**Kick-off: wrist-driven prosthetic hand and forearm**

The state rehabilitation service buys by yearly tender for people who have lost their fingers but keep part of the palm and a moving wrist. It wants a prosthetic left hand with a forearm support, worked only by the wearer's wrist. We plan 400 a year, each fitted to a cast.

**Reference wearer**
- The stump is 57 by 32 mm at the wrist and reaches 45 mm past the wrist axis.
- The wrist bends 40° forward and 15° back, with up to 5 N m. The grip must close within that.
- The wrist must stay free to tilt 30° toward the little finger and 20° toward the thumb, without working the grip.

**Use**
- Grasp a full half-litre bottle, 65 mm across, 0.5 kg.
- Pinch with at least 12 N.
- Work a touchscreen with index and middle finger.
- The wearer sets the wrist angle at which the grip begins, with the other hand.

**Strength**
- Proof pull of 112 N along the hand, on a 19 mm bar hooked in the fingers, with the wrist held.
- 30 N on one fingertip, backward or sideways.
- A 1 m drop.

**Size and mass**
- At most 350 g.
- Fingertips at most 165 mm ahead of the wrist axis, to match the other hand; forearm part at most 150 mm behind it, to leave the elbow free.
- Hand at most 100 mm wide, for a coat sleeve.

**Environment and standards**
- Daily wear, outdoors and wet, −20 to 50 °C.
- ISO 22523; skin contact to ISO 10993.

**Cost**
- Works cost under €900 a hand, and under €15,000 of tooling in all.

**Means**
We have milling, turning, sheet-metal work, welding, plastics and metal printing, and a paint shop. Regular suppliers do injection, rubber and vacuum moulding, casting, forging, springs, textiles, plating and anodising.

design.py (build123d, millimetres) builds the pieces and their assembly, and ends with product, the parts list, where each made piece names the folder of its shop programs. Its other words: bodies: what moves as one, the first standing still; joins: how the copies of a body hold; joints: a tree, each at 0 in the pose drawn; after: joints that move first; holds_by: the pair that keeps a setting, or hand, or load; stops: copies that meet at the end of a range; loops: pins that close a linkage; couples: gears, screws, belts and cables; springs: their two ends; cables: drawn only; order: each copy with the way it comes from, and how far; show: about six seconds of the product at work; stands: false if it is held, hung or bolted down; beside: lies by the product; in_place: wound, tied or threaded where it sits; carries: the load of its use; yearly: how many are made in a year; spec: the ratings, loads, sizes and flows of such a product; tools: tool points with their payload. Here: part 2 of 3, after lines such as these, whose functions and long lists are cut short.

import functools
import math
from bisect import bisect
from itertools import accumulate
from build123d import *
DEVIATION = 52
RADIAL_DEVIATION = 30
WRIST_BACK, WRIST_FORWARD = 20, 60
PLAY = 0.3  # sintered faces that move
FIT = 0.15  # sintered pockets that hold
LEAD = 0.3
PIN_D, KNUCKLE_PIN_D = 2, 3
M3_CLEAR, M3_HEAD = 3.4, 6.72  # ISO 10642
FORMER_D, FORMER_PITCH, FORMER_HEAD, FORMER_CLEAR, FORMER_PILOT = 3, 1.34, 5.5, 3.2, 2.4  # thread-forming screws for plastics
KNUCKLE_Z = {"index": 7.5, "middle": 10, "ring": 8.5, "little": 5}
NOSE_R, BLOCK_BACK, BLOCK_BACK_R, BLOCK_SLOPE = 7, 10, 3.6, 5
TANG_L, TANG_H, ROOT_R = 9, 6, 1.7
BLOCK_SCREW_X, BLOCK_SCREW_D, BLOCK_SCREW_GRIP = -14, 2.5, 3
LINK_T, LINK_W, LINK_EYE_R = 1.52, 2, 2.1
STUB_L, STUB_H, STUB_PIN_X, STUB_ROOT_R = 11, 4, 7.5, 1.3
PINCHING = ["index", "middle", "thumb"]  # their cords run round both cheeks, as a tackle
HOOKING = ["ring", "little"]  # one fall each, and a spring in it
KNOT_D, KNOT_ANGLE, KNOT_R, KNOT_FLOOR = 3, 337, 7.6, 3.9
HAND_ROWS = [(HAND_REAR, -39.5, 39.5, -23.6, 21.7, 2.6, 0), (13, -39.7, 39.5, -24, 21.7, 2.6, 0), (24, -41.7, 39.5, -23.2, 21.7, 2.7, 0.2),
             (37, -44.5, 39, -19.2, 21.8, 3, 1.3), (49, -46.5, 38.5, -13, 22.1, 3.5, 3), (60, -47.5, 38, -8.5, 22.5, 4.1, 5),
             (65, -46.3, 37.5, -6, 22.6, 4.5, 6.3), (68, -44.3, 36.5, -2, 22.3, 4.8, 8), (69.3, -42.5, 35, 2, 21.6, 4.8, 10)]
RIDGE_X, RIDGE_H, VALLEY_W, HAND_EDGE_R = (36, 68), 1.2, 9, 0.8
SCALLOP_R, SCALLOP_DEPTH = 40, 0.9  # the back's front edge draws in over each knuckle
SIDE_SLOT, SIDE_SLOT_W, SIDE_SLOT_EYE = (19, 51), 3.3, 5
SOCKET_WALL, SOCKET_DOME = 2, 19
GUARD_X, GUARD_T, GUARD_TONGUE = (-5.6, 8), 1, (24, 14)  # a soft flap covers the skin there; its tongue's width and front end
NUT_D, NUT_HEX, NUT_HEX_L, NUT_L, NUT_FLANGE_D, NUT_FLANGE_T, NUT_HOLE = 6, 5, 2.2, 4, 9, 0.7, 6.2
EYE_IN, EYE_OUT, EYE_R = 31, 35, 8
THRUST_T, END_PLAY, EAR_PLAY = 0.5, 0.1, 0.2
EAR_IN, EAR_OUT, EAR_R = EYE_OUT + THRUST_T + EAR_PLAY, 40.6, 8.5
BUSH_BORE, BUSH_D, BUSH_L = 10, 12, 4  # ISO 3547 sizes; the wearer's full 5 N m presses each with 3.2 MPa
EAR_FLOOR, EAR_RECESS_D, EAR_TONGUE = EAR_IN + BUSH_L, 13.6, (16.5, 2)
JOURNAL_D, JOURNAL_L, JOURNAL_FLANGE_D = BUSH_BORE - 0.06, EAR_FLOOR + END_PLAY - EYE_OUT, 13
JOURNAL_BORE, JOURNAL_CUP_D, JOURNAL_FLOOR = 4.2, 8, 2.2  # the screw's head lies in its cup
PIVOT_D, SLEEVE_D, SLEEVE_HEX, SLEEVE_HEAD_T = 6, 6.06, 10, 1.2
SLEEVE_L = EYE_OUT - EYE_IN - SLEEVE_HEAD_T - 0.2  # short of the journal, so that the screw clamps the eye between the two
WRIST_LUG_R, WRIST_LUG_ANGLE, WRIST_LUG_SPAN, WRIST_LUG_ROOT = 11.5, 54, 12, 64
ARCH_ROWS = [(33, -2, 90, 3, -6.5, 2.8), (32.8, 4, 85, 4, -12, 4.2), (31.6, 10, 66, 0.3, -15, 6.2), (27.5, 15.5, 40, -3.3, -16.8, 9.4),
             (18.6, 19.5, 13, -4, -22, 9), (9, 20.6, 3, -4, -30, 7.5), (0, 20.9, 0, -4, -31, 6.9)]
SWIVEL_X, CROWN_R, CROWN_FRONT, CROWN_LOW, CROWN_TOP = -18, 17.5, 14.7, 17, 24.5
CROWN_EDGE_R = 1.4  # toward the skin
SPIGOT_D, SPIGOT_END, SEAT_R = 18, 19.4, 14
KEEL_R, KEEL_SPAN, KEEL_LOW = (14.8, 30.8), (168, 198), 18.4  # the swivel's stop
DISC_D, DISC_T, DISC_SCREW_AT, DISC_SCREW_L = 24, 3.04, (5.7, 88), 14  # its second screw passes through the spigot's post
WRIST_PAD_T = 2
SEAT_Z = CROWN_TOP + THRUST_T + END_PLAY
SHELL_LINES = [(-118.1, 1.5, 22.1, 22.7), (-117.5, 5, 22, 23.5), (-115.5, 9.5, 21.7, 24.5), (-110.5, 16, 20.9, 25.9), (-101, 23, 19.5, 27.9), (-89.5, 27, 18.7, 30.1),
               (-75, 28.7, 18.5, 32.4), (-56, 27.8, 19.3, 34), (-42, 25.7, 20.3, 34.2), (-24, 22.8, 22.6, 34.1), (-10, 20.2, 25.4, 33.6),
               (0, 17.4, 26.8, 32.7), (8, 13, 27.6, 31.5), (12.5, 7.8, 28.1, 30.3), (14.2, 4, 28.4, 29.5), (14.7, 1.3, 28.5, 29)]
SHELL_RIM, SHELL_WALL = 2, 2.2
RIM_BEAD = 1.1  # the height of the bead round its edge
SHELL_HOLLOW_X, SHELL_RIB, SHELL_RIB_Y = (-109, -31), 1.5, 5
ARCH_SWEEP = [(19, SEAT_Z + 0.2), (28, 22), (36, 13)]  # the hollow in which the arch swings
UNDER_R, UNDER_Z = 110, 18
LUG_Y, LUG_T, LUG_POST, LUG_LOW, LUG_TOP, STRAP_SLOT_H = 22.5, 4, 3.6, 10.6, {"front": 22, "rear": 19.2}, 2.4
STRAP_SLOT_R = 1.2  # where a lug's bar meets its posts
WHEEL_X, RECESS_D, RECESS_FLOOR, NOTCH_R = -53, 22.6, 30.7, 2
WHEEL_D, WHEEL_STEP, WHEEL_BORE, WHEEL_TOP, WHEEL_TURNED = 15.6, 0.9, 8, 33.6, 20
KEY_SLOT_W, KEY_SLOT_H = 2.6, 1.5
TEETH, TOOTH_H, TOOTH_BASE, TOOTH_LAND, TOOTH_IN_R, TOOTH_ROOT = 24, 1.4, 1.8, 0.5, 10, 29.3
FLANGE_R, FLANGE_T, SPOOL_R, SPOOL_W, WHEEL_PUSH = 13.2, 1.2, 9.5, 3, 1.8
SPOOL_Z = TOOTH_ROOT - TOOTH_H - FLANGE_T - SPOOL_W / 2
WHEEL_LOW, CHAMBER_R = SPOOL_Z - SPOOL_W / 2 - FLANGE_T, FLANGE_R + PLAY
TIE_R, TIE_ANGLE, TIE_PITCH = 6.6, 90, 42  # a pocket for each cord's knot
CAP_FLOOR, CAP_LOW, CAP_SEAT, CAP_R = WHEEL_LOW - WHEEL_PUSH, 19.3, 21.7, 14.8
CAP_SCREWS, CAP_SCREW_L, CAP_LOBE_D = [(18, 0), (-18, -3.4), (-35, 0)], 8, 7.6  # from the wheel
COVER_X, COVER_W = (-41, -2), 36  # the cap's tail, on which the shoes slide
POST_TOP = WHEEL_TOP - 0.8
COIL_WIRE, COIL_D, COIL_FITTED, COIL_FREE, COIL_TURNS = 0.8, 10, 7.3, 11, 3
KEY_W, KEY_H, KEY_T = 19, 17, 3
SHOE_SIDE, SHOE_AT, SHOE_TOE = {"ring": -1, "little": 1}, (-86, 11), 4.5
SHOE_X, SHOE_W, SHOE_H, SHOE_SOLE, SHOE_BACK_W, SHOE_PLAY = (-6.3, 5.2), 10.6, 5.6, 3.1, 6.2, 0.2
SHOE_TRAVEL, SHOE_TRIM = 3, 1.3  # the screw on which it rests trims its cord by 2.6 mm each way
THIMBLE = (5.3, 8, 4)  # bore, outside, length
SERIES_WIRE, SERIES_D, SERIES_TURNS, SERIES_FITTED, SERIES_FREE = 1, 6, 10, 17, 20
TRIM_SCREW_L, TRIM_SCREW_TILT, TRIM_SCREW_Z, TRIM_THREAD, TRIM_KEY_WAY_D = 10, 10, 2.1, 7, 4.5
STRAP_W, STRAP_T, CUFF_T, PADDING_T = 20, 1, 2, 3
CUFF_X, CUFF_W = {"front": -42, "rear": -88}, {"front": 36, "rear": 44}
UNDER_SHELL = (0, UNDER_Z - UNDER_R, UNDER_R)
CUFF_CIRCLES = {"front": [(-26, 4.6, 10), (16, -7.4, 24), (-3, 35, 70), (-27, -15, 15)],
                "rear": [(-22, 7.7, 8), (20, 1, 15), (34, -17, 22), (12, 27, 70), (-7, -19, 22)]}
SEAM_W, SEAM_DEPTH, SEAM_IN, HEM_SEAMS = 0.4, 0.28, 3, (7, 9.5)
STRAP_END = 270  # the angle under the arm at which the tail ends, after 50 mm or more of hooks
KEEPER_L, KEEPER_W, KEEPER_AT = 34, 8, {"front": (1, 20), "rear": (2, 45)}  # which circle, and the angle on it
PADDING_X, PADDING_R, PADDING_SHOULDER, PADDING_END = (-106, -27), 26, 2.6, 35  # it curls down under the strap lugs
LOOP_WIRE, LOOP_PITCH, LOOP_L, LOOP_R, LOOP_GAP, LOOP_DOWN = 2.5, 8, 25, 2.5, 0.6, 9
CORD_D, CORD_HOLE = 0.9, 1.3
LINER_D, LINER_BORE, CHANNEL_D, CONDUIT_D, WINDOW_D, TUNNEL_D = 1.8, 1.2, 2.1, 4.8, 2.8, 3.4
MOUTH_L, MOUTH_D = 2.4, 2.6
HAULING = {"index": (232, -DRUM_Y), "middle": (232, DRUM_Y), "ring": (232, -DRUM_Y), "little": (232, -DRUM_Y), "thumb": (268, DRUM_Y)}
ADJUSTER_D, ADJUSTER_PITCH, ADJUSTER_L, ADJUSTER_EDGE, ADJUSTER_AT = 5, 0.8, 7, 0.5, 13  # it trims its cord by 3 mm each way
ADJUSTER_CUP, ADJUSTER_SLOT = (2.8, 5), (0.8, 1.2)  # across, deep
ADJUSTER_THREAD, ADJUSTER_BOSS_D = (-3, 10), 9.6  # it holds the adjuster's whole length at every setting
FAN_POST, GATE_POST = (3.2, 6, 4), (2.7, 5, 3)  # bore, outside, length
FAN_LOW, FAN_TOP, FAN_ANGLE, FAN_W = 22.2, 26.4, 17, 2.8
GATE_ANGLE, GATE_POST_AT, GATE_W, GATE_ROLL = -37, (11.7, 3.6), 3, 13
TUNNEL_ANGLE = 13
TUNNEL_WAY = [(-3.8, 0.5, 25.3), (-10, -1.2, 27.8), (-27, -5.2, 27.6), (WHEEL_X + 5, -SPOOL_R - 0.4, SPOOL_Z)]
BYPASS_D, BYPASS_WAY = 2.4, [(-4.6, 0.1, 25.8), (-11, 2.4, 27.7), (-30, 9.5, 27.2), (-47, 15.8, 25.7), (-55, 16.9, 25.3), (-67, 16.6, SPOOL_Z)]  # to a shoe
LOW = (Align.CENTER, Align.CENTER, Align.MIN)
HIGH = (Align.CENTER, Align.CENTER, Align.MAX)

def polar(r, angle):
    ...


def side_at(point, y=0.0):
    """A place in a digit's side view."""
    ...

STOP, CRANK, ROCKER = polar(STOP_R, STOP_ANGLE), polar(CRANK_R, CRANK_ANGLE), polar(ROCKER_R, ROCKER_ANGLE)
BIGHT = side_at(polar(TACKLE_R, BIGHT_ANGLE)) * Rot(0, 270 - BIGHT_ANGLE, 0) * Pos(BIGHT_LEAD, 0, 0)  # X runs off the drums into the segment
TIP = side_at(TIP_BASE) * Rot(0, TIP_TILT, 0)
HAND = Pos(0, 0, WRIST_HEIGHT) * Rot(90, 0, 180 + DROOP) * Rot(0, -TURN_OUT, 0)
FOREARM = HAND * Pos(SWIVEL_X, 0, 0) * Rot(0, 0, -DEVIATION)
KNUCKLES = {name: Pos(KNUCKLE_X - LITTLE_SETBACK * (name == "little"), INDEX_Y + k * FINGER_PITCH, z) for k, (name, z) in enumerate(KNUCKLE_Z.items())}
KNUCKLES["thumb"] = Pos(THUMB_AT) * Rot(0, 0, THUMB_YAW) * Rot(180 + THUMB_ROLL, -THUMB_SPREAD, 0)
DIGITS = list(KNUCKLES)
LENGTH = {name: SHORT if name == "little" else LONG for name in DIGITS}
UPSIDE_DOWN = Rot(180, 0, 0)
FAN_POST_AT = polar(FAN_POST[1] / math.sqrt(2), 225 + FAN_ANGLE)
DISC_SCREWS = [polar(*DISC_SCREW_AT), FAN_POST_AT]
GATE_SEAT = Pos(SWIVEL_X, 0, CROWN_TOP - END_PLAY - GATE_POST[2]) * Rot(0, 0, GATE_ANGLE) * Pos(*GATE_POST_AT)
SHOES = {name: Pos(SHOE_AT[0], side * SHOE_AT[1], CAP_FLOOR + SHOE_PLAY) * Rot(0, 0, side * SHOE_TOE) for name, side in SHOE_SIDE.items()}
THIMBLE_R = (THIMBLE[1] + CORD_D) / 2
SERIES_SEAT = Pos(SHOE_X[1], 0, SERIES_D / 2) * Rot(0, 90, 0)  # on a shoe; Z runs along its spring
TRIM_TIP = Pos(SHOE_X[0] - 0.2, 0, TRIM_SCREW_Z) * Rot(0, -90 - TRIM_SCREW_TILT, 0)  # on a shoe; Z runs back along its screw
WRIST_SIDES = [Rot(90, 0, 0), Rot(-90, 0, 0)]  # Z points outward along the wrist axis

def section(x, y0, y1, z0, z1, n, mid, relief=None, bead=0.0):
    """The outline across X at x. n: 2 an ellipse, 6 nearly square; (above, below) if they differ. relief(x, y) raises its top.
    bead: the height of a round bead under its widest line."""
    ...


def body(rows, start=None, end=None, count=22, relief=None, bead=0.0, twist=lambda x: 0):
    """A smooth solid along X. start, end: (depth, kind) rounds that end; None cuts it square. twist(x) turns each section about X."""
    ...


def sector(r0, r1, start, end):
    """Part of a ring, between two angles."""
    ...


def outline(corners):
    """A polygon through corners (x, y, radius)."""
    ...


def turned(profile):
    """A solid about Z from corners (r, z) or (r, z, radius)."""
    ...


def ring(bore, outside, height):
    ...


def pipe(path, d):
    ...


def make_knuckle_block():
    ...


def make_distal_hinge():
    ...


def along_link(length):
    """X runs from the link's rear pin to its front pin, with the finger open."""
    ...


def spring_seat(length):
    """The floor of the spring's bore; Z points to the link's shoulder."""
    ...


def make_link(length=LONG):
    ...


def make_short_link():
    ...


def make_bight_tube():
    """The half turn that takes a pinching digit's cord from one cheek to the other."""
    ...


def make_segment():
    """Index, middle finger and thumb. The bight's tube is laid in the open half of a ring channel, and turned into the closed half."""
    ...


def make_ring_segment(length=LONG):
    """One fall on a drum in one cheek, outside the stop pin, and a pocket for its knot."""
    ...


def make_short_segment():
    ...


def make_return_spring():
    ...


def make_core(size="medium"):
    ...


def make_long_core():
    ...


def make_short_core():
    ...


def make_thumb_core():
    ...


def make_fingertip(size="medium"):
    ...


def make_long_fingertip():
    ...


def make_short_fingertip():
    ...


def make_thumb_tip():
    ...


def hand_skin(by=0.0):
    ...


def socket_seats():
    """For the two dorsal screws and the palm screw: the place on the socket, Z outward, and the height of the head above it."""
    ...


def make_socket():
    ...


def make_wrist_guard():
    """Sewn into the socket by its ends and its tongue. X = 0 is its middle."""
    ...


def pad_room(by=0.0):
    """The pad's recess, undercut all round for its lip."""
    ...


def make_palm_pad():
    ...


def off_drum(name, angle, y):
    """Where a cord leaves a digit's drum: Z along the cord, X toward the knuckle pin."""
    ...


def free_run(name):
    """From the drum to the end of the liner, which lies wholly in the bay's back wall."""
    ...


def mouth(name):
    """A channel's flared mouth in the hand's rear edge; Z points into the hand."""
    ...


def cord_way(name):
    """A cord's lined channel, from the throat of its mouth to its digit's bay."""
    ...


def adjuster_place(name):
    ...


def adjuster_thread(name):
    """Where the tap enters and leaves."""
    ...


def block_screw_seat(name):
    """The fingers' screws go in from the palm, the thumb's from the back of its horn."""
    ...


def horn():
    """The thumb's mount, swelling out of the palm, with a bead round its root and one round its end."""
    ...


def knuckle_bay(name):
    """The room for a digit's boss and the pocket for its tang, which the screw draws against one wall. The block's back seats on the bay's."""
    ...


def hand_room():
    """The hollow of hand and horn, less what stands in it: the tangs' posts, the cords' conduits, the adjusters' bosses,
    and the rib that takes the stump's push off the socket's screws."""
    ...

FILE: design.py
def make_hand_body():
    skin, thumb_horn, room, seats = hand_skin(), horn(), hand_room(), socket_seats()
    flare = turned([(0, -2), (MOUTH_D / 2, -2), (MOUTH_D / 2, 0), (CORD_HOLE / 2, 1.1, 3.5), (CORD_HOLE / 2, MOUTH_L + 0.5), (0, MOUTH_L + 0.5)])
    windows = [Plane(p := cord_way(name) @ t, z_dir=(0, -0.4 * p.Y, -p.Z)) for name in DIGITS for t in (0.28, 0.56) if name != "thumb"]
    windows += [Plane(cord_way("thumb") @ t, z_dir=(-0.3, 1, 0.2)) for t in (0.33, 0.66)]
    bays = [knuckle_bay(name) for name in DIGITS]
    channels = [pipe(cord_way(name), CHANNEL_D) for name in DIGITS]
    pad_recess = pad_room(FIT)
    lug_ways = [sector(EYE_R - 1, WRIST_LUG_R + 0.5, *ends) for ends in ((WRIST_LUG_ANGLE - WRIST_BACK, 90), (-90, WRIST_FORWARD - WRIST_LUG_ANGLE))]
    pivot_bore = turned([(0, EAR_IN), (BUSH_D / 2, EAR_IN), (BUSH_D / 2, EAR_FLOOR - LEAD), (BUSH_D / 2 + LEAD, EAR_FLOOR),
                         (EAR_RECESS_D / 2, EAR_FLOOR), (EAR_RECESS_D / 2, EAR_OUT + 1), (0, EAR_OUT + 1)])
    reach, small = EAR_TONGUE
    flank = math.degrees(math.acos((EAR_R - small) / reach))
    with BuildPart() as ear:
        with BuildSketch(Plane.XY.offset(EAR_IN)):
            with BuildLine():
                rear = CenterArc((0, 0), EAR_R, flank, 360 - 2 * flank)
                front = CenterArc((reach, 0), small, -flank, 2 * flank)
                Line(rear @ 1, front @ 0)
                Line(front @ 1, rear @ 0)
            make_face()
        extrude(amount=EAR_OUT - EAR_IN)
        fillet(ear.edges().group_by(Axis.Z)[-1], 1.4)
    with BuildPart() as part:
        add(skin)
        fillet(part.faces().sort_by(Axis.X)[0].edges(), HAND_EDGE_R)
        add(thumb_horn)
        add(room, mode=Mode.SUBTRACT)
        with Locations([(HAND_ROWS[-1][0] - SCALLOP_DEPTH + SCALLOP_R, KNUCKLES[name].position.Y, z) for name, z in KNUCKLE_Z.items()]):
            Cylinder(SCALLOP_R, 50, mode=Mode.SUBTRACT)
        with Locations(WRIST_SIDES):
            add(ear.part)
        with BuildSketch(Plane.XZ):  # room for the arch's eyes and lugs; the rib between two lugs is the wrist's stop
            Circle(EAR_R + 0.1)
            add(lug_ways)
        extrude(amount=EAR_IN, both=True, mode=Mode.SUBTRACT)
        with Locations(WRIST_SIDES):
            add(pivot_bore, mode=Mode.SUBTRACT)
        for seat, head in seats:  # bosses that the socket is screwed against; they key its nuts
            with Locations(seat):
                Cylinder(NUT_FLANGE_D / 2 + 0.7, head - 1.6, align=LOW)
            with BuildSketch(Plane(seat)):
                RegularPolygon(NUT_HEX / 2 + FIT, 6, major_radius=False)
            extrude(amount=NUT_L - SOCKET_WALL + 0.2, mode=Mode.SUBTRACT)
            with Locations(seat * Pos(0, 0, head)):
                CounterSinkHole(M3_CLEAR / 2, M3_HEAD / 2, head, 90)
        add(bays, mode=Mode.SUBTRACT)
        with Locations([block_screw_seat(name) for name in DIGITS]):
            Cylinder(2.5, 24, align=LOW, mode=Mode.SUBTRACT)
            Cylinder(1.45, BLOCK_SCREW_GRIP + 1, align=HIGH, mode=Mode.SUBTRACT)
        with BuildSketch(Plane.XZ.offset(-EYE_IN - 3)):  # the long slot on the little finger's side
            with Locations((sum(SIDE_SLOT) / 2, 0)):
                SlotOverall(SIDE_SLOT[1] - SIDE_SLOT[0], SIDE_SLOT_W)
            with Locations((SIDE_SLOT[1] - 1, 0)):
                Circle(SIDE_SLOT_EYE / 2)
        extrude(amount=-12, mode=Mode.SUBTRACT)
        add(pad_recess, mode=Mode.SUBTRACT)
        add(channels, mode=Mode.SUBTRACT)
        with Locations([mouth(name) for name in DIGITS]):  # the throat keeps the liner from creeping out
            add(flare, mode=Mode.SUBTRACT)
        with Locations([window.offset(-0.4) for window in windows]):  # the powder is blown out through these
            Cylinder(WINDOW_D / 2, 6.5, align=LOW, mode=Mode.SUBTRACT)
        for name in DIGITS:  # an open notch from each liner to its drum
            with Locations(off_drum(name, *HAULING[name]) * Pos(-CHANNEL_D / 2 - 0.1, 0, free_run(name) + 0.1)):
                Box(4, CHANNEL_D + 0.2, 9, align=(Align.MIN, Align.CENTER, Align.MAX), mode=Mode.SUBTRACT)
        with Locations([adjuster_place(name) for name in PINCHING]):  # M5, drawn at the core size at which they are sintered
            Cylinder((ADJUSTER_D - ADJUSTER_PITCH) / 2, 26, mode=Mode.SUBTRACT)
        for z, align in ((ADJUSTER_THREAD[0] + LEAD, HIGH), (ADJUSTER_THREAD[1] - LEAD, LOW)):  # room for the tap in the bay, and the adjuster's way in
            with Locations([adjuster_place(name) * Pos(0, 0, z) for name in PINCHING]):
                Cylinder(ADJUSTER_D / 2 + FIT, 12, align=align, mode=Mode.SUBTRACT)
    return part.part


def make_sleeve_nut():
    """Z = 0 is the flange's bearing face. The hexagon on its end sits in the hand's boss."""
    bore, r, flange = 1.5, NUT_D / 2, NUT_FLANGE_D / 2
    blank = turned([(bore, -NUT_FLANGE_T), (flange, -NUT_FLANGE_T), (flange, 0), (r, 0), (r, NUT_L - LEAD), (r - LEAD, NUT_L), (bore, NUT_L)])
    with BuildPart() as part:
        add(blank)
        with BuildSketch(Plane.XY.offset(NUT_L)):
            Circle(flange)
            RegularPolygon(NUT_HEX / 2, 6, major_radius=False, mode=Mode.SUBTRACT)
        extrude(amount=-NUT_HEX_L, mode=Mode.SUBTRACT)
    return part.part


def make_cord_adjuster():
    """A hollow M5 screw; the cord enters at Z = 0, and its knot lies in the cup under the slot."""
    r, bore, cup, floor = ADJUSTER_D / 2, CORD_HOLE / 2, ADJUSTER_CUP[0] / 2, ADJUSTER_L - ADJUSTER_CUP[1]
    edge, top = ADJUSTER_EDGE, ADJUSTER_L
    blank = turned([(bore + edge, 0), (r - edge, 0), (r, edge), (r, top - edge), (r - edge, top), (cup, top), (cup, floor), (bore, floor), (bore, edge)])
    with BuildPart() as part:
        add(blank)
        with Locations((0, 0, ADJUSTER_L)):
            Box(ADJUSTER_D + 1, *ADJUSTER_SLOT, align=HIGH, mode=Mode.SUBTRACT)
    return part.part


# Wrist

def cord_gate():
    """The notch by which the cords leave the crown, about the swivel's axis. Its floor rolls off toward the hand."""
    (x, y), r, far = GATE_POST_AT, GATE_POST[1] / 2, 24
    wall = y - r - GATE_W
    side = outline([(0, FAN_LOW, 0), (GATE_ROLL, FAN_LOW, 5), (far, FAN_LOW - 7, 0), (far, CROWN_TOP + 1, 0), (0, CROWN_TOP + 1, 0)])
    with BuildPart() as part:
        with BuildSketch(Plane(Rot(0, 0, GATE_ANGLE))):
            Polygon((7, wall), (far, wall - 3), (far, y + 2), (x + r + 0.5, y + 2), (x - r, y + 0.5), (7, y + 0.5), align=None)
        extrude(amount=CROWN_TOP + 2)
        extrude(Plane.XZ * side, far, both=True, mode=Mode.INTERSECT)
    return part.part


def make_arch():
    rows = ARCH_ROWS + [(-y, z, -lean, *rest) for y, z, lean, *rest in ARCH_ROWS[-2::-1]]
    band = Solid.make_loft([Pos(0, y, z) * Rot(-lean, 0, -90) * section(0, rear, front, -t / 2, t / 2, 4.5, 0) for y, z, lean, front, rear, t in rows])
    lugs = [outline([(*polar(r, side * (WRIST_LUG_ANGLE + a)), edge) for r, a, edge in (
        (EYE_R - 2, 0, 0), (WRIST_LUG_R, 0, 0), (WRIST_LUG_R, WRIST_LUG_SPAN, 1.5), (root, WRIST_LUG_ROOT, 0), (EYE_R - 2, WRIST_LUG_ROOT, 0))])
        for side, root in ((1, WRIST_LUG_R + 2.5), (-1, EYE_R - 0.5))]
    eye = turned([(0, EYE_IN), (EYE_R, EYE_IN, 1), (EYE_R, EYE_OUT, 0.8), (0, EYE_OUT)])
    floor, r = EYE_IN + SLEEVE_HEAD_T, PIVOT_D / 2
    pivot_bore = turned([(0, floor), (r + LEAD, floor), (r, floor + LEAD), (r, EYE_OUT + 1), (0, EYE_OUT + 1)])
    web, r = SPIGOT_END + PLAY, (SPIGOT_D + PLAY) / 2
    swivel_bore = turned([(0, CROWN_LOW - 3), (DISC_D / 2 + PLAY, CROWN_LOW - 3), (DISC_D / 2 + PLAY, web), (r, web), (r, CROWN_TOP - LEAD),
                          (r + LEAD, CROWN_TOP), (0, CROWN_TOP)])
    keel_way, gate = sector(KEEL_R[0] - PLAY, KEEL_R[1], KEEL_SPAN[0] - DEVIATION, KEEL_SPAN[1] + RADIAL_DEVIATION), cord_gate()
    with BuildPart() as crown:
        with BuildSketch(Plane.XY.offset(CROWN_LOW)):
            Circle(CROWN_R)
            split(bisect_by=Plane.YZ.offset(CROWN_FRONT), keep=Keep.BOTTOM)
        extrude(amount=CROWN_TOP - CROWN_LOW)
        fillet(crown.edges().group_by(Axis.Z)[0], CROWN_EDGE_R)
        fillet(crown.edges().group_by(Axis.Z)[-1], 0.6)
    with BuildPart() as part:
        with Locations(WRIST_SIDES):
            add(eye)
        for y in (EYE_IN + PLAY, PLAY - EYE_OUT):
            for lug in lugs:
                extrude(Plane.XZ.offset(-y) * lug, EYE_OUT - EYE_IN - 2 * PLAY, dir=(0, 1, 0))
        add(band)
        with Locations(WRIST_SIDES):
            add(pivot_bore, mode=Mode.SUBTRACT)
        with BuildSketch(*[Plane(side).offset(floor) for side in WRIST_SIDES]):  # the sleeves' heads are sunk and keyed
            RegularPolygon(SLEEVE_HEX / 2 + FIT, 6, major_radius=False)
        extrude(amount=-3, mode=Mode.SUBTRACT)
        with Locations((SWIVEL_X, 0, 0)):
            add(crown.part)
            add(swivel_bore, mode=Mode.SUBTRACT)
            add(gate, mode=Mode.SUBTRACT)
        with Locations(GATE_SEAT):  # the cords press the post into this seat, and the thrust washer keeps it on its peg
            Cylinder((GATE_POST[1] + FIT) / 2, GATE_POST[2] + 1, align=LOW, mode=Mode.SUBTRACT)
            Cylinder((GATE_POST[0] - FIT) / 2, GATE_POST[2], align=LOW)
        extrude(Pos(SWIVEL_X, 0, 0) * keel_way, SEAT_Z, dir=(0, 0, 1), mode=Mode.SUBTRACT)
    return part.part


def make_wrist_sleeve():
    """Z = 0 is the head's bearing face."""
    with BuildPart() as part:
        Cylinder(SLEEVE_D / 2, SLEEVE_L, align=LOW)
        chamfer(part.edges().sort_by(Axis.Z)[-1], LEAD)
        with BuildSketch():
            RegularPolygon(SLEEVE_HEX / 2, 6, major_radius=False)
        extrude(amount=-SLEEVE_HEAD_T)
        Hole(2)
    return part.part


def make_wrist_journal():
    """Z = 0 is clamped on the arch's eye. The flange keeps the ear on."""
    r, flange, cup, top = JOURNAL_D / 2, JOURNAL_FLANGE_D / 2, JOURNAL_CUP_D / 2, EAR_OUT - EYE_OUT
    return turned([(JOURNAL_BORE / 2, 0), (r - LEAD, 0), (r, LEAD), (r, JOURNAL_L), (flange, JOURNAL_L), (flange, top - LEAD), (flange - LEAD, top),
                   (cup, top), (cup, JOURNAL_FLOOR), (JOURNAL_BORE / 2, JOURNAL_FLOOR)])


def make_wrist_thrust_washer():
    return ring(BUSH_BORE + 0.2, 2 * EYE_R - 1, THRUST_T)


def make_swivel_thrust_washer():
    return ring(SPIGOT_D + 2 * PLAY, 2 * SEAT_R, THRUST_T)


def make_swivel_disc():
    """Z = 0 is its underside."""
    with BuildPart() as part:
        Cylinder(DISC_D / 2, DISC_T, align=LOW)
        with Locations([Pos(*spot, 0) * UPSIDE_DOWN for spot in DISC_SCREWS]):
            CounterSinkHole(FORMER_CLEAR / 2, FORMER_HEAD / 2, counter_sink_angle=90)
    return part.part


def make_wrist_pad():
    with BuildPart() as part:
        Cylinder(DISC_D / 2, WRIST_PAD_T, align=LOW)
    return part.part


# Forearm

def tunnel_way():
    return Edge.make_spline([Vector(p) for p in TUNNEL_WAY])


def bypass_way(name):
    """From the swivel, past the wheel's chamber to a shoe."""
    return Edge.make_spline([Vector(x, SHOE_SIDE[name] * y, z) for x, y, z in BYPASS_WAY])


def return_fall(name):
    """Where a cord leaves the spool for its shoe, X along it, and its length to the thimble."""
    apart, spool = Vector(WHEEL_X - SHOE_AT[0], -SHOE_SIDE[name] * SHOE_AT[1]), SPOOL_R + CORD_D
    skew = math.asin((spool + SHOE_SIDE[name] * THIMBLE_R) / apart.length)
    angle = 90 + math.degrees(math.atan2(apart.Y, apart.X) + skew)
    return Pos(WHEEL_X, 0, SPOOL_Z) * Pos(*polar(spool, angle)) * Rot(0, 0, angle + 90), apart.length * math.cos(skew)


def shoe_outline(by=0.0, back=0.0, ahead=0.0):
    x0, x1, half = SHOE_X[0] - back, SHOE_X[1] + ahead, SHOE_W / 2 + by
    return outline([(x0, -half, 3.5), (x1, -half, 0.2), (x1, half, 0.2), (x0, half, 3.5)])


def shoe_way():
    """The room for a shoe, its spring, the two falls beside that, and its trim screw. The shoe's sole seats on the shoulders at the front."""
    plan, seat = shoe_outline(SHOE_PLAY, SHOE_TRIM, SHOE_TRAVEL), SHOE_X[1] + SERIES_FITTED
    with BuildPart() as part:
        extrude(Pos(0, 0, SHOE_H + SHOE_PLAY) * plan, 8, dir=(0, 0, -1))
        with BuildSketch(Plane.YZ):
            SlotCenterToCenter(SERIES_D, SERIES_D + 0.5, rotation=90)
            with Locations((0, SPOOL_Z - CAP_FLOOR - SHOE_PLAY)):
                Rectangle(SHOE_W - 0.2, 2)
        extrude(amount=seat)
        with Locations(TRIM_TIP):
            Cylinder(FORMER_PILOT / 2, TRIM_SCREW_L, align=LOW)
        for width, length in ((FORMER_HEAD + 2 * PLAY, TRIM_SCREW_L + 0.5), (TRIM_KEY_WAY_D, 22)):  # grooves for its head and for the key
            with BuildSketch(Plane(TRIM_TIP * Pos(-2, 0, TRIM_THREAD))):
                SlotCenterToCenter(4, width)
            extrude(amount=length)
    return part.part


def make_cord_shoe():
    """Z = 0 is its sole. The peg guides the spring."""
    plan, cord_groove, (bore, outside, length) = shoe_outline(), sector(2, THIMBLE_R + CORD_D, 90, 270), THIMBLE
    seat = ring(bore - FIT, outside + FIT, length)
    with BuildPart() as part:
        extrude(plan, SHOE_H, dir=(0, 0, 1))
        with Locations([(0, side * SHOE_BACK_W, SHOE_SOLE) for side in (-1, 1)]):
            Box(20, SHOE_BACK_W, SHOE_H, align=LOW, mode=Mode.SUBTRACT)
        extrude(Pos(0, 0, SHOE_SOLE) * cord_groove, SHOE_H, dir=(0, 0, 1), mode=Mode.SUBTRACT)
        with Locations((0, 0, SHOE_H - length)):
            add(seat, mode=Mode.SUBTRACT)
        with Locations(SERIES_SEAT):
            Cylinder((SERIES_D - PLAY) / 2 - SERIES_WIRE, SERIES_FITTED - SHOE_TRAVEL - PLAY, align=LOW)
        chamfer(part.edges().sort_by(Axis.X)[-1], 0.5)
    return part.part


def make_series_spring():
    return ring(SERIES_D - 2 * SERIES_WIRE, SERIES_D, SERIES_FITTED)


def face_teeth(outer):
    """Saw teeth on Z = 0, their upright flanks facing counter-clockwise. Let go anywhere, the wheel slides down a ramp into mesh."""
    with BuildPart() as tooth:
        with BuildSketch(Plane.YZ.offset(TOOTH_IN_R)):
            Polygon((-TOOTH_BASE, 0), (0, 0), (0, TOOTH_H), (-TOOTH_LAND, TOOTH_H), align=None)
        extrude(amount=outer - TOOTH_IN_R)
    with BuildPart() as part:
        with PolarLocations(0, TEETH):
            add(tooth.part)
    return part.part


def cap_outline(by=0.0, lobes=0.0):
    """The round rim locates it; its two rear lobes lie free."""
    with BuildSketch() as sketch:
        Circle(CAP_R + by)
        with Locations((CAP_SCREWS[0][0] / 2, 0)):
            SlotCenterToCenter(CAP_SCREWS[0][0], CAP_LOBE_D + 2 * by)
        with Locations(CAP_SCREWS[1:]):
            Circle(CAP_LOBE_D / 2 + by + lobes)
    return sketch.sketch


def cover_outline(by=0.0):
    with BuildSketch() as sketch:
        with Locations((sum(COVER_X) / 2, 0)):
            RectangleRounded(COVER_X[1] - COVER_X[0] + 2 * by, COVER_W + 2 * by, 5 + by)
    return sketch.sketch

def make_forearm_shell():
    skin = body([(x, -w, w, rim - min(SHELL_RIM, RIM_BEAD + (top - rim) / 4), top, (2.1, 3.5), rim) for x, w, rim, top in SHELL_LINES], count=44, bead=RIM_BEAD)
    hollow = body([(x, SHELL_WALL - w, w - SHELL_WALL, 0, top - SHELL_WALL, (2.1, 5), rim - 0.6) for x, w, rim, top in SHELL_LINES[3:10]], count=14)
    half, housing = STRAP_W / 2 + 1, [cap_outline(SHELL_RIB), cover_outline(LUG_T)]
    with BuildPart() as pockets:
        with BuildSketch(Plane.XY.offset(UNDER_Z - 2)):
            with Locations((sum(SHELL_HOLLOW_X) / 2, 0)):
                Rectangle(SHELL_HOLLOW_X[1] - SHELL_HOLLOW_X[0], 2 * LUG_Y - SHELL_WALL)
            with Locations((WHEEL_X, 0)):  # the housing of wheel and shoes, and two ribs back from it
                add(housing, mode=Mode.SUBTRACT)
                with Locations((0, SHELL_RIB_Y), (0, -SHELL_RIB_Y)):
                    Rectangle(70, SHELL_RIB, align=(Align.MAX, Align.CENTER), mode=Mode.SUBTRACT)
            with Locations([Pos(0, 0, -shoe.position.Z) * shoe for shoe in SHOES.values()]):  # the trim screws' bosses
                Rectangle(TRIM_SCREW_L - SHOE_X[0], SHOE_W, align=(Align.MAX, Align.CENTER), mode=Mode.SUBTRACT)
            with Locations(Location(TUNNEL_WAY[-1][:2], TUNNEL_ANGLE)):  # the tunnel's wall
                Rectangle(24, TUNNEL_D + 2 * SHELL_RIB, align=(Align.MIN, Align.CENTER), mode=Mode.SUBTRACT)
            with Locations([(x + end * (half + LUG_POST / 2), 0) for x in CUFF_X.values() for end in (-1, 1)]):  # frames that carry the strap lugs
                Rectangle(SHELL_RIB, 60, mode=Mode.SUBTRACT)
                with Locations((0, LUG_Y), (0, -LUG_Y)):
                    Rectangle(LUG_POST + 0.6, 4 * LUG_T, mode=Mode.SUBTRACT)
        extrude(amount=24)
        add(hollow, mode=Mode.INTERSECT)
    r = SPIGOT_D / 2
    spigot = turned([(0, SPIGOT_END), (r - LEAD, SPIGOT_END), (r, SPIGOT_END + LEAD), (r, SEAT_Z), (SEAT_R, SEAT_Z), (SEAT_R, SEAT_Z + 3), (0, SEAT_Z + 3)])
    keel, bend = sector(*KEEL_R, *KEEL_SPAN), outline([(-5, 0, 0), (0, 0, 0), (0, -r - 1, 0), (r + 1, -r - 1, 0), (r + 1, FAN_W, 0), (-5, FAN_W, 0)])
    with BuildSketch(Plane.XY.offset(FAN_LOW)) as fan:  # in which the cords swing with the arch
        add(bend, rotation=FAN_ANGLE)
        Circle(r + PLAY, mode=Mode.INTERSECT)
        with Locations(Location(FAN_POST_AT, FAN_ANGLE) * Pos(r, 0)):  # the post slides into its seat from the nose
            SlotCenterToCenter(2 * r, FAN_POST[1] + FIT)
    neck, lip = WHEEL_D / 2 + PLAY, RECESS_D / 2
    well = turned([(0, CAP_LOW), (CHAMBER_R, CAP_LOW), (CHAMBER_R, TOOTH_ROOT), (neck, TOOTH_ROOT), (neck, RECESS_FLOOR), (lip - 0.4, RECESS_FLOOR, 0.6),
                   (lip, RECESS_FLOOR + 2, 1.5), (lip + 2, RECESS_FLOOR + 4.8), (0, RECESS_FLOOR + 4.8)])
    teeth, cap_seat, tunnel = face_teeth(CHAMBER_R + 0.5), cap_outline(FIT, PLAY), pipe(tunnel_way(), TUNNEL_D)
    reach, cover_seat, shoe_room = half + LUG_POST, cover_outline(PLAY), shoe_way()
    strap_lugs = [outline([(x - reach, LUG_LOW, 3), (x + reach, LUG_LOW, 3), (x + reach, LUG_TOP[which], 0), (x - reach, LUG_TOP[which], 0)]) for which, x in CUFF_X.items()]
    with BuildPart() as lugs:
        with BuildSketch(Plane.XZ.offset(LUG_Y - LUG_T), Plane.XZ.offset(-LUG_Y)):
            add(strap_lugs)
        extrude(amount=LUG_T)
        for y, z, _ in padding_circles()[1:3]:  # they lie on the padding's curls
            with Locations((0, y, z)):
                Cylinder(PADDING_R, 260, rotation=(0, 90, 0), mode=Mode.SUBTRACT)
    with BuildPart() as strap_ways:  # strap grooves, running out as the edge slots
        with BuildSketch(*[Plane.YZ.offset(x) for x in CUFF_X.values()]):
            with Locations(UNDER_SHELL[:2]):
                Circle(UNDER_R + STRAP_T + 0.1)
                Circle(UNDER_R + STRAP_T + 0.1 - STRAP_SLOT_H, mode=Mode.SUBTRACT)
        extrude(amount=half, both=True)
        fillet([edge for edge in strap_ways.edges().filter_by(GeomType.CIRCLE) if edge.radius < UNDER_R], STRAP_SLOT_R)
    with BuildPart() as part:
        add(skin)
        with BuildSketch(Plane.XZ):  # the hollow over the arch
            with BuildLine():
                ThreePointArc(*ARCH_SWEEP)
                Polyline(ARCH_SWEEP[0], (0, ARCH_SWEEP[0][1]), (0, ARCH_SWEEP[2][1]), ARCH_SWEEP[2])
            make_face()
        revolve(axis=Axis.Z, mode=Mode.SUBTRACT)
        with Locations((0, *UNDER_SHELL[:2])):  # the trough that lies on the arm
            Cylinder(UNDER_R, 260, rotation=(0, 90, 0), mode=Mode.SUBTRACT)
        add(lugs.part)
        add(pockets.part, mode=Mode.SUBTRACT)
        add(strap_ways.part, mode=Mode.SUBTRACT)
        add(spigot)
        extrude(Pos(0, 0, KEEL_LOW) * keel, FAN_TOP - KEEL_LOW, dir=(0, 0, 1))
        extrude(fan.sketch, FAN_TOP - FAN_LOW, dir=(0, 0, 1), mode=Mode.SUBTRACT)
        with Locations((WHEEL_X, 0, 0)):
            add(well, mode=Mode.SUBTRACT)
        with BuildSketch(Plane((WHEEL_X, 0, RECESS_FLOOR + 0.3))):
            with PolarLocations(lip + 0.2, 3):
                Circle(NOTCH_R)
        extrude(amount=5, mode=Mode.SUBTRACT)
        with Locations(Pos(WHEEL_X, 0, TOOTH_ROOT) * Rot(0, 0, WHEEL_TURNED) * UPSIDE_DOWN):
            add(teeth)
        for z, seat in ((CAP_SEAT, cap_seat), (CAP_FLOOR, cover_seat)):
            extrude(Pos(WHEEL_X, 0, z) * seat, 6, dir=(0, 0, -1), mode=Mode.SUBTRACT)
        with Locations([(*spot, SPIGOT_END - DISC_T) for spot in DISC_SCREWS]):
            Cylinder(FORMER_PILOT / 2, DISC_SCREW_L + 0.6, align=LOW, mode=Mode.SUBTRACT)
        with Locations([(WHEEL_X + x, y, CAP_LOW) for x, y in CAP_SCREWS]):
            Cylinder(FORMER_PILOT / 2, CAP_SCREW_L + 1, align=LOW, mode=Mode.SUBTRACT)
        add(tunnel, mode=Mode.SUBTRACT)
        with Locations(Pos(TUNNEL_WAY[-1]) * Rot(0, 0, TUNNEL_ANGLE) * Rot(0, -10, 0)):  # the tunnel's floor falls away, so the cords follow the pushed wheel
            Box(18, TUNNEL_D - 0.6, SPOOL_W / 2 + WHEEL_PUSH, align=(Align.MIN, Align.CENTER, Align.MAX), mode=Mode.SUBTRACT)
        with Locations(list(SHOES.values())):
            add(shoe_room, mode=Mode.SUBTRACT)
        for name in HOOKING:
            add(pipe(bypass_way(name), BYPASS_D), mode=Mode.SUBTRACT)
            fall, length = return_fall(name)
            with BuildSketch(Plane(fall * Rot(90, 0, 0))):  # its floor falls away likewise
                Polygon((0, 0.9), (0, -0.9 - WHEEL_PUSH), (length, -0.9), (length, 0.9), align=None)
            extrude(amount=WINDOW_D / 2, both=True, mode=Mode.SUBTRACT)
    return part.part


def make_tension_wheel():
    """Z = 0 is its underside. It runs on the cap's post and on the rims of both flanges, one each side of the cords."""
    top, deck, seat = WHEEL_TOP - WHEEL_LOW, 2 * FLANGE_T + SPOOL_W, COIL_FITTED - WHEEL_PUSH
    pocket, neck = COIL_D / 2 + PLAY, WHEEL_D / 2
    spool = turned([(pocket, 0), (FLANGE_R, 0), (FLANGE_R, FLANGE_T), (SPOOL_R, FLANGE_T), (SPOOL_R, deck - FLANGE_T), (FLANGE_R, deck - FLANGE_T), (FLANGE_R, deck),
                    (neck, deck), (neck, top - 1.7, 0.5), (neck - WHEEL_STEP, top - 1.7), (neck - WHEEL_STEP, top, 1.6), (WHEEL_BORE / 2, top, 1),
                    (WHEEL_BORE / 2, seat), (pocket, seat)])
    teeth = face_teeth(FLANGE_R - 0.2)
    with BuildPart() as part:
        add(spool)
        with Locations((0, 0, deck)):
            add(teeth)
        with PolarLocations(TIE_R, len(DIGITS), TIE_ANGLE, -TIE_PITCH * len(DIGITS)):  # each cord comes through the core to its knot
            Cylinder(KNOT_D / 2, deck - 0.8, align=LOW, mode=Mode.SUBTRACT)
            Box(KNOT_D, KNOT_D, deck - 0.8, align=(Align.MAX, Align.CENTER, Align.MIN), mode=Mode.SUBTRACT)
            with Locations(Pos(0, 0, deck / 2) * Rot(0, 90, 0)):
                Cylinder(CORD_HOLE / 2, SPOOL_R - TIE_R + 1, align=LOW, mode=Mode.SUBTRACT)
        with Locations((0, 0, top)):
            Box(WHEEL_D + 1, KEY_SLOT_W, 2 * KEY_SLOT_H, mode=Mode.SUBTRACT)
    return part.part


def make_wheel_cap():
    """Z = 0 is its underside. The post is the wheel's axle, and its dished end shows in the bore."""
    plate, cover, floor, top, r = cap_outline(), cover_outline(), CAP_FLOOR - CAP_LOW, POST_TOP - CAP_LOW, WHEEL_BORE / 2 - PLAY
    post = turned([(0, floor), (r, floor), (r, top, 0.5), (r - 1.2, top), (r - 1.6, top - 0.4), (0, top - 0.4)])
    with BuildPart() as part:
        extrude(cover, floor)
        extrude(plate, CAP_SEAT - CAP_LOW)
        with Locations((0, 0, floor)):
            Cylinder(CHAMBER_R + PLAY, 2, align=LOW, mode=Mode.SUBTRACT)
        add(post)
        with Locations([Pos(*spot, 0) * UPSIDE_DOWN for spot in CAP_SCREWS]):
            CounterSinkHole(FORMER_CLEAR / 2, FORMER_HEAD / 2, counter_sink_angle=90)
    return part.part


def make_key():
    """Z = 0 bears on the wheel; its two prongs point down, and its hollow passes over the post."""
    grip = outline([(-KEY_W / 2 + 2, 1, 3), (KEY_W / 2 - 2, 1, 3), (KEY_W / 2, 1 + KEY_H, 1.5), (-KEY_W / 2, 1 + KEY_H, 1.5)])
    foot = turned([(0, 0), (WHEEL_D / 2, 0), (WHEEL_D / 2, 2.8, 1), (0, 2.8)])
    with BuildPart() as part:
        extrude(Plane.XZ * grip, KEY_T / 2, both=True)
        fillet(part.faces().filter_by(Axis.Y).edges(), 0.8)
        add(foot)
        Box(WHEEL_D - 1, KEY_SLOT_W - PLAY, KEY_SLOT_H - 0.1, align=HIGH)
        with Locations((0, 0, POST_TOP + WHEEL_PUSH - WHEEL_TOP + PLAY)):
            Cylinder(WHEEL_BORE / 2 + 0.1, 4, align=HIGH, mode=Mode.SUBTRACT)
    return part.part


# Cuffs

def round_circles(circles, off=0.0):
    """The straights, as pairs of points, of a band that runs clockwise round circles (y, z, r); a negative r turns the other way."""
    runs = []
    for (y0, z0, r0), (y1, z1, r1) in zip(circles, circles[1:]):
        normal = math.atan2(z1 - z0, y1 - y0) + math.acos((r0 - r1) / math.hypot(y1 - y0, z1 - z0))
        out = Vector(math.cos(normal), math.sin(normal))
        runs.append((Vector(y0, z0) + out * (r0 + off), Vector(y1, z1) + out * (r1 + off)))
    return runs


def band(circles, thickness, width):
    """Cloth along X, with its inner face on the circles."""
    faces = [round_circles(circles, off) for off in (0, thickness)]
    with BuildPart() as part:
        with BuildSketch(Plane.YZ):
            with BuildLine():
                for runs in faces:
                    for a, b in runs:
                        Line(a, b)
                    for (a, b), (c, _) in zip(runs, runs[1:]):
                        TangentArc(b, c, tangent=b - a)
                Line(faces[0][0][0], faces[1][0][0])
                Line(faces[0][-1][1], faces[1][-1][1])
            make_face()
        extrude(amount=width / 2, both=True)
    return part.part


def by_loop(which, down, out):
    """A place on the straight that carries the strap's loop: so far down it, and so far out from the cuff."""
    low, high = round_circles([CUFF_CIRCLES[which][-1], CUFF_CIRCLES[which][0]])[0]
    up = (high - low).normalized()
    point = high - up * down + Vector(-up.Y, up.X) * out
    return point.X, point.Y


def on_circle(circle, angle, off=0.0, run=0.0):
    """A band's end: it leaves the circle at that angle, and runs on straight."""
    (dy, dz), (ty, tz) = polar(circle[2] + off, angle), polar(run, angle - 90)
    return circle[0] + dy + ty, circle[1] + dz + tz, 0


def strap_circles(which):
    """Sewn round the loop's upper bar, under the shell, round the cuff, through the loop and back onto its own hooks."""
    first, *rest = CUFF_CIRCLES[which]
    bar, lap = STRAP_T + LOOP_WIRE / 2 + 0.05, 2 * STRAP_T + 0.05
    return [(*by_loop(which, 0, lap), 0), (*by_loop(which, LOOP_DOWN, bar), -bar), first, UNDER_SHELL, *rest,
            (*by_loop(which, LOOP_DOWN + LOOP_PITCH, bar), -bar), *((y, z, -r - lap) for y, z, r in (rest[-1], rest[-2])),
            on_circle(rest[-2], STRAP_END, lap, -2)]


def cuff_circles(which):
    """Inside the strap, from one edge of the shell round to the other."""
    _, *rest = [(y, z, r - CUFF_T) for y, z, r in CUFF_CIRCLES[which]]
    return [on_circle(rest[0], 62, 0, -2.2), *rest, (*by_loop(which, 0, -CUFF_T), 0)]


def padding_circles():
    """It follows the shell's trough, and curls down on each side under the strap lugs."""
    left, right = [(*on_circle(UNDER_SHELL, 90 + side * PADDING_SHOULDER, -PADDING_R)[:2], PADDING_R - PADDING_T) for side in (1, -1)]
    return [on_circle(left, 180 - PADDING_END, 0, -3.2), left, right, on_circle(right, PADDING_END, 0, 3.2)]


def keeper_circles():
    """Both ends lie on the cuff, and the middle bridges the strap."""
    r = STRAP_T + 0.2
    side = [(STRAP_W / 2 + 0.1, STRAP_T - r, r), (STRAP_W / 2 + 3.4, r + STRAP_T, -r - STRAP_T), (KEEPER_L / 2, 0, 0)]
    return [*((-y, z, r) for y, z, r in side[::-1]), *side]


def keeper_place(which):
    k, angle = KEEPER_AT[which]
    return Pos(CUFF_X[which], *on_circle(CUFF_CIRCLES[which][k], angle)[:2]) * Rot(angle - 90, 0, 90)


def make_strap_keeper():
    return band(keeper_circles(), STRAP_T, KEEPER_W)


def make_front_strap():
    return band(strap_circles("front"), STRAP_T, STRAP_W)


def make_rear_strap():
    return band(strap_circles("rear"), STRAP_T, STRAP_W)


def make_front_cuff(which="front"):
    """A seam sinks in along each bound edge, and two across the hemmed end."""
    circles = cuff_circles(which)
    cloth, seam = band(circles, CUFF_T, CUFF_W[which]), band([(y, z, r + CUFF_T - SEAM_DEPTH) for y, z, r in circles], CUFF_T, SEAM_W)
    (start, on), (off, end), *_ = round_circles(circles, CUFF_T)
    hem = Wire([Edge.make_line(start, on), Edge.make_tangent_arc(on, on - start, off), Edge.make_line(off, end)])
    with BuildPart() as part:
        add(cloth)
        with Locations([(side * (CUFF_W[which] / 2 - SEAM_IN), 0, 0) for side in (-1, 1)]):
            add(seam, mode=Mode.SUBTRACT)
        with BuildSketch(Plane.YZ):
            with Locations([hem @ (run / hem.length) for run in HEM_SEAMS]):
                Circle(SEAM_W / 2)
        extrude(amount=CUFF_W[which], both=True, mode=Mode.SUBTRACT)
    return part.part


def make_rear_cuff():
    return make_front_cuff("rear")


def make_padding():
    return band(padding_circles(), PADDING_T, PADDING_X[1] - PADDING_X[0])


def make_strap_loop():
    """Its ends butt inside the strap's sewn fold."""
    x, y = LOOP_L / 2, LOOP_PITCH
    with BuildPart() as part:
        with BuildLine() as wire:
            FilletPolyline((LOOP_GAP / 2, 0), (x, 0), (x, y), (-x, y), (-x, 0), (-LOOP_GAP / 2, 0), radius=LOOP_R)
        with BuildSketch(Plane.YZ.offset(LOOP_GAP / 2)):
            Circle(LOOP_WIRE / 2)
        sweep(path=wire.line)
    return part.part


def loop_place(which):
    upper, lower = (Vector(CUFF_X[which], *by_loop(which, LOOP_DOWN + d, STRAP_T + LOOP_WIRE / 2 + 0.05)) for d in (0, LOOP_PITCH))
    return Plane(upper, (1, 0, 0), Vector(1, 0, 0).cross(lower - upper)).location


# Standard parts

def make_pin(length, d=PIN_D):
    with BuildPart() as part:
        Cylinder(d / 2, length, align=LOW)
        chamfer(part.edges().filter_by(GeomType.CIRCLE), 0.2)
    return part.part


def make_knurled_pin(length, d=PIN_D, knurl=3):
    """A hinge pin whose end is knurled, to bite into the cheek that it enters last."""
    plain = make_pin(length, d)
    with BuildPart() as part:
        add(plain)
        with BuildSketch():
            with PolarLocations(d / 2 + 0.05, 5 * d, 36 / d):
                RegularPolygon(0.18, 4)
        extrude(amount=knurl, mode=Mode.SUBTRACT)
    return part.part


def screw(d, length, head, key, key_depth):
    """head: its outline from the shank to the top."""
    top = head[-1][1]
    blank = turned([(0, -length), (0.4 * d, -length), (d / 2, 0.1 * d - length), *head, (0, top)])
    with BuildPart() as part:
        add(blank)
        with BuildSketch(Plane.XY.offset(top)):
            RegularPolygon(key / 2, 6, major_radius=False)
        extrude(amount=-key_depth, mode=Mode.SUBTRACT)
    return part.part


def make_countersunk_screw(length):
    return screw(3, length, [(1.5, 1.5 - M3_HEAD / 2), (M3_HEAD / 2, 0)], 2, 1.4)


def make_forming_screw(length):
    return screw(FORMER_D, length, [(FORMER_D / 2, (FORMER_D - FORMER_HEAD) / 2), (FORMER_HEAD / 2, 0)], 2, 1.3)


def make_block_screw():
    return screw(BLOCK_SCREW_D, 8, [(BLOCK_SCREW_D / 2, 0), (2.25, 0), (2.25, 2.5, 0.25)], 2, 1.4)


def make_wrist_screw():
    return screw(4, 6, [(2, 0), (3.8, 0), (3.8, 0.4), (2.3, 2.2, 1.6)], 2.5, 1.5)


def make_wrist_bush():
    return ring(BUSH_BORE, BUSH_D, BUSH_L)


def make_liner(path):
    with BuildPart() as part:
        with BuildSketch(Plane(path @ 0, z_dir=path % 0)):
            Circle(LINER_D / 2)
            Circle(LINER_BORE / 2, mode=Mode.SUBTRACT)
        sweep(path=path)
    return part.part


def make_wheel_spring():
    return ring(COIL_D - 2 * COIL_WIRE, COIL_D, COIL_FITTED)


# Places in the product

def across(length):
    """A pin or plate along a digit's Y, centred."""
    return Rot(90, 0, 0) * Pos(0, 0, -length / 2)


BASE = {name: HAND * KNUCKLES[name] for name in DIGITS}
MIDDLE = {name: BASE[name] * Pos(LENGTH[name], 0, 0) for name in DIGITS}
LINK = {name: BASE[name] * along_link(LENGTH[name]) * across(LINK_T) for name in DIGITS}
SPRING = {name: BASE[name] * spring_seat(LENGTH[name]) for name in DIGITS}
LONG_DIGITS = ["index", "middle", "ring", "thumb"]
SHOE = {name: FOREARM * SHOES[name] for name in HOOKING}
DISC = FOREARM * Pos(0, 0, SPIGOT_END - DISC_T)
WHEEL = FOREARM * Pos(WHEEL_X, 0, WHEEL_LOW) * Rot(0, 0, WHEEL_TURNED)
KEY_LIES = Pos(66, 95, 0) * Rot(112, 0, 0)

if __name__ == "__main__":
    block, hinge, segment, link, core, tip = make_knuckle_block(), make_distal_hinge(), make_segment(), make_link(), make_core(), make_fingertip()
    spring, nut, sleeve, thrust, loop = make_return_spring(), make_sleeve_nut(), make_wrist_sleeve(), make_wrist_thrust_washer(), make_strap_loop()
    pin_5, pin_12, pin_14, dowel, key = make_knurled_pin(5, knurl=1.4), make_knurled_pin(12), make_knurled_pin(14), make_pin(8), make_key()
    m3_6, m3_8, block_screw, wrist_screw, bush = make_countersunk_screw(6), make_countersunk_screw(8), make_block_screw(), make_wrist_screw(), make_wrist_bush()
    cap_screw, disc_screw, keeper = make_forming_screw(CAP_SCREW_L), make_forming_screw(DISC_SCREW_L), make_strap_keeper()
    adjuster, bight_tube, journal = make_cord_adjuster(), make_bight_tube(), make_wrist_journal()
    shoe, thimble, series_spring, trim_screw = make_cord_shoe(), ring(*THIMBLE), make_series_spring(), make_forming_screw(TRIM_SCREW_L)
    knuckle_pin, socket_heads = make_knurled_pin(14, KNUCKLE_PIN_D), [HAND * seat * Pos(0, 0, head) for seat, head in socket_seats()]
    assembly = Compound(children=[
        FOREARM * make_forearm_shell(),  # Forearm shell-1
        WHEEL * make_tension_wheel(),  # Tension wheel-1
        FOREARM * Pos(WHEEL_X, 0, CAP_FLOOR) * make_wheel_spring(),  # Wheel spring-1
        FOREARM * Pos(WHEEL_X, 0, CAP_LOW) * make_wheel_cap(),  # Wheel cap-1
        *[FOREARM * Pos(WHEEL_X + x, y, CAP_LOW) * UPSIDE_DOWN * cap_screw for x, y in CAP_SCREWS],  # Cap screw
        *[SHOE[d] * shoe for d in HOOKING],  # Cord shoe
        *[SHOE[d] * Pos(0, 0, SHOE_H - THIMBLE[2]) * thimble for d in HOOKING],  # Thimble
        *[SHOE[d] * SERIES_SEAT * series_spring for d in HOOKING],  # Series spring
        *[SHOE[d] * TRIM_TIP * Pos(0, 0, TRIM_SCREW_L) * trim_screw for d in HOOKING],  # Trim screw
        FOREARM * Pos(CUFF_X["front"], 0, 0) * make_front_strap(),  # Front strap-1
        FOREARM * Pos(CUFF_X["rear"], 0, 0) * make_rear_strap(),  # Rear strap-1
        FOREARM * Pos(CUFF_X["front"], 0, 0) * make_front_cuff(),  # Front cuff-1
        FOREARM * Pos(CUFF_X["rear"], 0, 0) * make_rear_cuff(),  # Rear cuff-1
        *[FOREARM * keeper_place(which) * keeper for which in CUFF_X],  # Strap keeper
        *[FOREARM * loop_place(which) * loop for which in CUFF_X],  # Strap loop
        FOREARM * Pos(sum(PADDING_X) / 2, 0, 0) * make_padding(),  # Padding-1
        FOREARM * Pos(0, 0, CROWN_TOP) * make_swivel_thrust_washer(),  # Swivel thrust washer-1
        DISC * make_swivel_disc(),  # Swivel disc-1
        *[DISC * Pos(*spot, 0) * UPSIDE_DOWN * disc_screw for spot in DISC_SCREWS],  # Swivel screw
        DISC * Pos(0, 0, -WRIST_PAD_T) * make_wrist_pad(),  # Wrist pad-1
        FOREARM * Pos(*FAN_POST_AT, FAN_LOW + END_PLAY) * ring(*FAN_POST),  # Spigot post-1
        HAND * make_arch(),  # Arch-1
        HAND * GATE_SEAT * ring(*GATE_POST),  # Gate post-1
        *[HAND * side * Pos(0, 0, EYE_IN + SLEEVE_HEAD_T) * sleeve for side in WRIST_SIDES],  # Wrist sleeve
        *[HAND * side * Pos(0, 0, EYE_OUT) * thrust for side in WRIST_SIDES],  # Wrist thrust washer
        *[HAND * side * Pos(0, 0, EYE_OUT) * journal for side in WRIST_SIDES],  # Wrist journal
        *[HAND * side * Pos(0, 0, EYE_OUT + JOURNAL_FLOOR) * wrist_screw for side in WRIST_SIDES],  # Wrist screw, thread lock
        *[HAND * side * Pos(0, 0, EAR_IN) * bush for side in WRIST_SIDES],  # Wrist bush
        HAND * make_hand_body(),  # Hand body-1
        HAND * make_socket(),  # Socket-1
        HAND * Pos((GUARD_X[0] + GUARD_TONGUE[1]) / 2, 0, 0) * make_wrist_guard(),  # Wrist guard-1
        HAND * make_palm_pad(),  # Palm pad-1
        *[HAND * seat * Pos(0, 0, -SOCKET_WALL) * nut for seat, _ in socket_seats()],  # Sleeve nut
        *[place * m3_8 for place in socket_heads[:2]],  # Socket screw, thread lock
        socket_heads[2] * m3_6,  # Palm screw, thread lock-1
        HAND * make_liner(cord_way("index")),  # Index liner-1
        HAND * make_liner(cord_way("middle")),  # Middle liner-1
        HAND * make_liner(cord_way("ring")),  # Ring liner-1
        HAND * make_liner(cord_way("little")),  # Little liner-1
        HAND * make_liner(cord_way("thumb")),  # Thumb liner-1
        *[BASE[d] * BIGHT * bight_tube for d in PINCHING],  # Bight tube
        *[HAND * adjuster_place(d) * adjuster for d in PINCHING],  # Cord adjuster
        *[BASE[d] * block for d in DIGITS],  # Knuckle block
        *[HAND * block_screw_seat(d) * block_screw for d in DIGITS],  # Block screw, thread lock
        *[BASE[d] * segment for d in PINCHING],  # Finger segment
        BASE["ring"] * make_ring_segment(),  # Ring finger segment-1
        BASE["little"] * make_short_segment(),  # Little finger segment-1
        *[LINK[d] * link for d in LONG_DIGITS],  # Link
        LINK["little"] * make_short_link(),  # Short link-1
        *[SPRING[d] * spring for d in DIGITS],  # Return spring
        *[MIDDLE[d] * hinge for d in DIGITS],  # Distal hinge
        *[MIDDLE[d] * TIP * core for d in ("index", "ring")],  # Core
        MIDDLE["middle"] * TIP * make_long_core(),  # Long core-1
        MIDDLE["little"] * TIP * make_short_core(),  # Short core-1
        MIDDLE["thumb"] * TIP * make_thumb_core(),  # Thumb core-1
        MIDDLE["index"] * TIP * tip,  # Index fingertip-1
        MIDDLE["middle"] * TIP * make_long_fingertip(),  # Middle fingertip-1
        MIDDLE["ring"] * TIP * tip,  # Plain fingertip-1
        MIDDLE["thumb"] * TIP * make_thumb_tip(),  # Thumb tip-1
        MIDDLE["little"] * TIP * make_short_fingertip(),  # Little fingertip-1
        *[BASE[d] * across(14) * knuckle_pin for d in DIGITS],  # Knuckle pin
        *[BASE[d] * side_at(STOP) * across(14) * pin_14 for d in DIGITS],  # Stop pin
        *[MIDDLE[d] * across(14) * pin_14 for d in LONG_DIGITS],  # Middle pin
        MIDDLE["little"] * across(12) * pin_12,  # Short middle pin-1
        *[MIDDLE[d] * TIP * Pos(STUB_PIN_X, 0, 0) * across(8) * dowel for d in KNUCKLE_Z],  # Core pin
        MIDDLE["thumb"] * TIP * Pos(STUB_PIN_X, 0, 0) * across(10) * make_pin(10),  # Thumb core pin-1
        *[place * across(5) * pin_5 for d in DIGITS for place in (BASE[d] * side_at(CRANK) * UPSIDE_DOWN, MIDDLE[d] * side_at(ROCKER))],  # Link pin
        Pos(0, 0, -(KEY_LIES * key).bounding_box().min.Z) * KEY_LIES * key,  # Key-1
    ])

RED, BLACK_TIP, BROWN_TIP, CLOTH, STEEL = "#9a0a18 gloss paint", "#232426 rubber", "#47282b rubber", "#19191b fabric", "stainless steel"


def made(folder, material, finish):
    return {"folder": folder, "material": material, "finish": finish}


def tapped(d, pitch, *holes, male=False):
    return {"threads": [{"male": male, "d": d, "pitch": pitch, "from": list(start), "to": list(end)} for start, end in holes]}


PIECES = {
    "Forearm shell": made("forearm_shell", "PA12", RED),
    "Tension wheel": made("tension_wheel", "PA12", RED),
    "Wheel spring": made("wheel_spring", "stainless steel 304", STEEL),
    "Wheel cap": made("wheel_cap", "PA12", "black plastic"),
    "Cord shoe": made("cord_shoe", "PA12", "black plastic"),
    "Series spring": made("series_spring", "stainless steel 304", STEEL),
    "Key": made("key", "PA12", "black plastic"),
    "Front strap": made("front_strap", "fabric", "#262626 fabric"),
    "Rear strap": made("rear_strap", "fabric", "#262626 fabric"),
    "Front cuff": made("front_cuff", "fabric", CLOTH),
    "Rear cuff": made("rear_cuff", "fabric", CLOTH),
    "Strap keeper": made("strap_keeper", "fabric", CLOTH),
    "Strap loop": made("strap_loop", "stainless steel 304", STEEL),
    "Padding": made("padding", "foam", "black foam"),
    "Wrist pad": made("wrist_pad", "foam", "black foam"),
    "Swivel disc": made("swivel_disc", "aluminium 6061-T6", "aluminium"),
    "Swivel thrust washer": made("swivel_thrust_washer", "acetal (POM)", "black plastic"),
    "Arch": made("arch", "PA12", RED),
    "Wrist sleeve": made("wrist_sleeve", "stainless steel 303", STEEL) | tapped(4, 0.7, [(0, 0, SLEEVE_L), (0, 0, -SLEEVE_HEAD_T)]),
    "Wrist journal": made("wrist_journal", "stainless steel 303", STEEL),
    "Wrist thrust washer": made("wrist_thrust_washer", "acetal (POM)", "black plastic"),
    "Hand body": made("hand_body", "PA12", RED) | tapped(ADJUSTER_D, ADJUSTER_PITCH, *(adjuster_thread(d) for d in PINCHING)),
    "Cord adjuster": made("cord_adjuster", "stainless steel 303", STEEL) | tapped(ADJUSTER_D, ADJUSTER_PITCH, [(0, 0, 0), (0, 0, ADJUSTER_L)], male=True),
    "Socket": made("socket", "LDPE", "black plastic"),
    "Wrist guard": made("wrist_guard", "leather", "#161618 leather"),
    "Palm pad": made("palm_pad", "silicone", BROWN_TIP),
    "Sleeve nut": made("sleeve_nut", "stainless steel 303", STEEL) | tapped(3, 0.5, [(0, 0, NUT_L), (0, 0, -NUT_FLANGE_T)]),
    "Knuckle block": made("knuckle_block", "stainless steel 303", STEEL) | tapped(BLOCK_SCREW_D, 0.45, [(BLOCK_SCREW_X, 0, -NOSE_R), (BLOCK_SCREW_X, 0, TANG_H - NOSE_R)]),
    "Finger segment": made("segment", "PA12", RED),
    "Ring finger segment": made("ring_segment", "PA12", RED),
    "Little finger segment": made("short_segment", "PA12", RED),
    "Bight tube": made("bight_tube", "stainless steel 304", STEEL),
    "Link": made("link", "stainless steel 304", STEEL),
    "Short link": made("short_link", "stainless steel 304", STEEL),
    "Return spring": made("return_spring", "stainless steel 304", STEEL),
    "Distal hinge": made("distal_hinge", "stainless steel 303", STEEL),
    "Core": made("core", "PA12", "white plastic"),
    "Long core": made("long_core", "PA12", "white plastic"),
    "Short core": made("short_core", "PA12", "white plastic"),
    "Thumb core": made("thumb_core", "PA12", "white plastic"),
    "Index fingertip": made("fingertip", "silicone", BLACK_TIP),  # the black tips are a carbon-filled grade that works touchscreens
    "Middle fingertip": made("long_fingertip", "silicone", BLACK_TIP),
    "Plain fingertip": made("fingertip", "silicone", BROWN_TIP),
    "Little fingertip": made("short_fingertip", "silicone", BROWN_TIP),
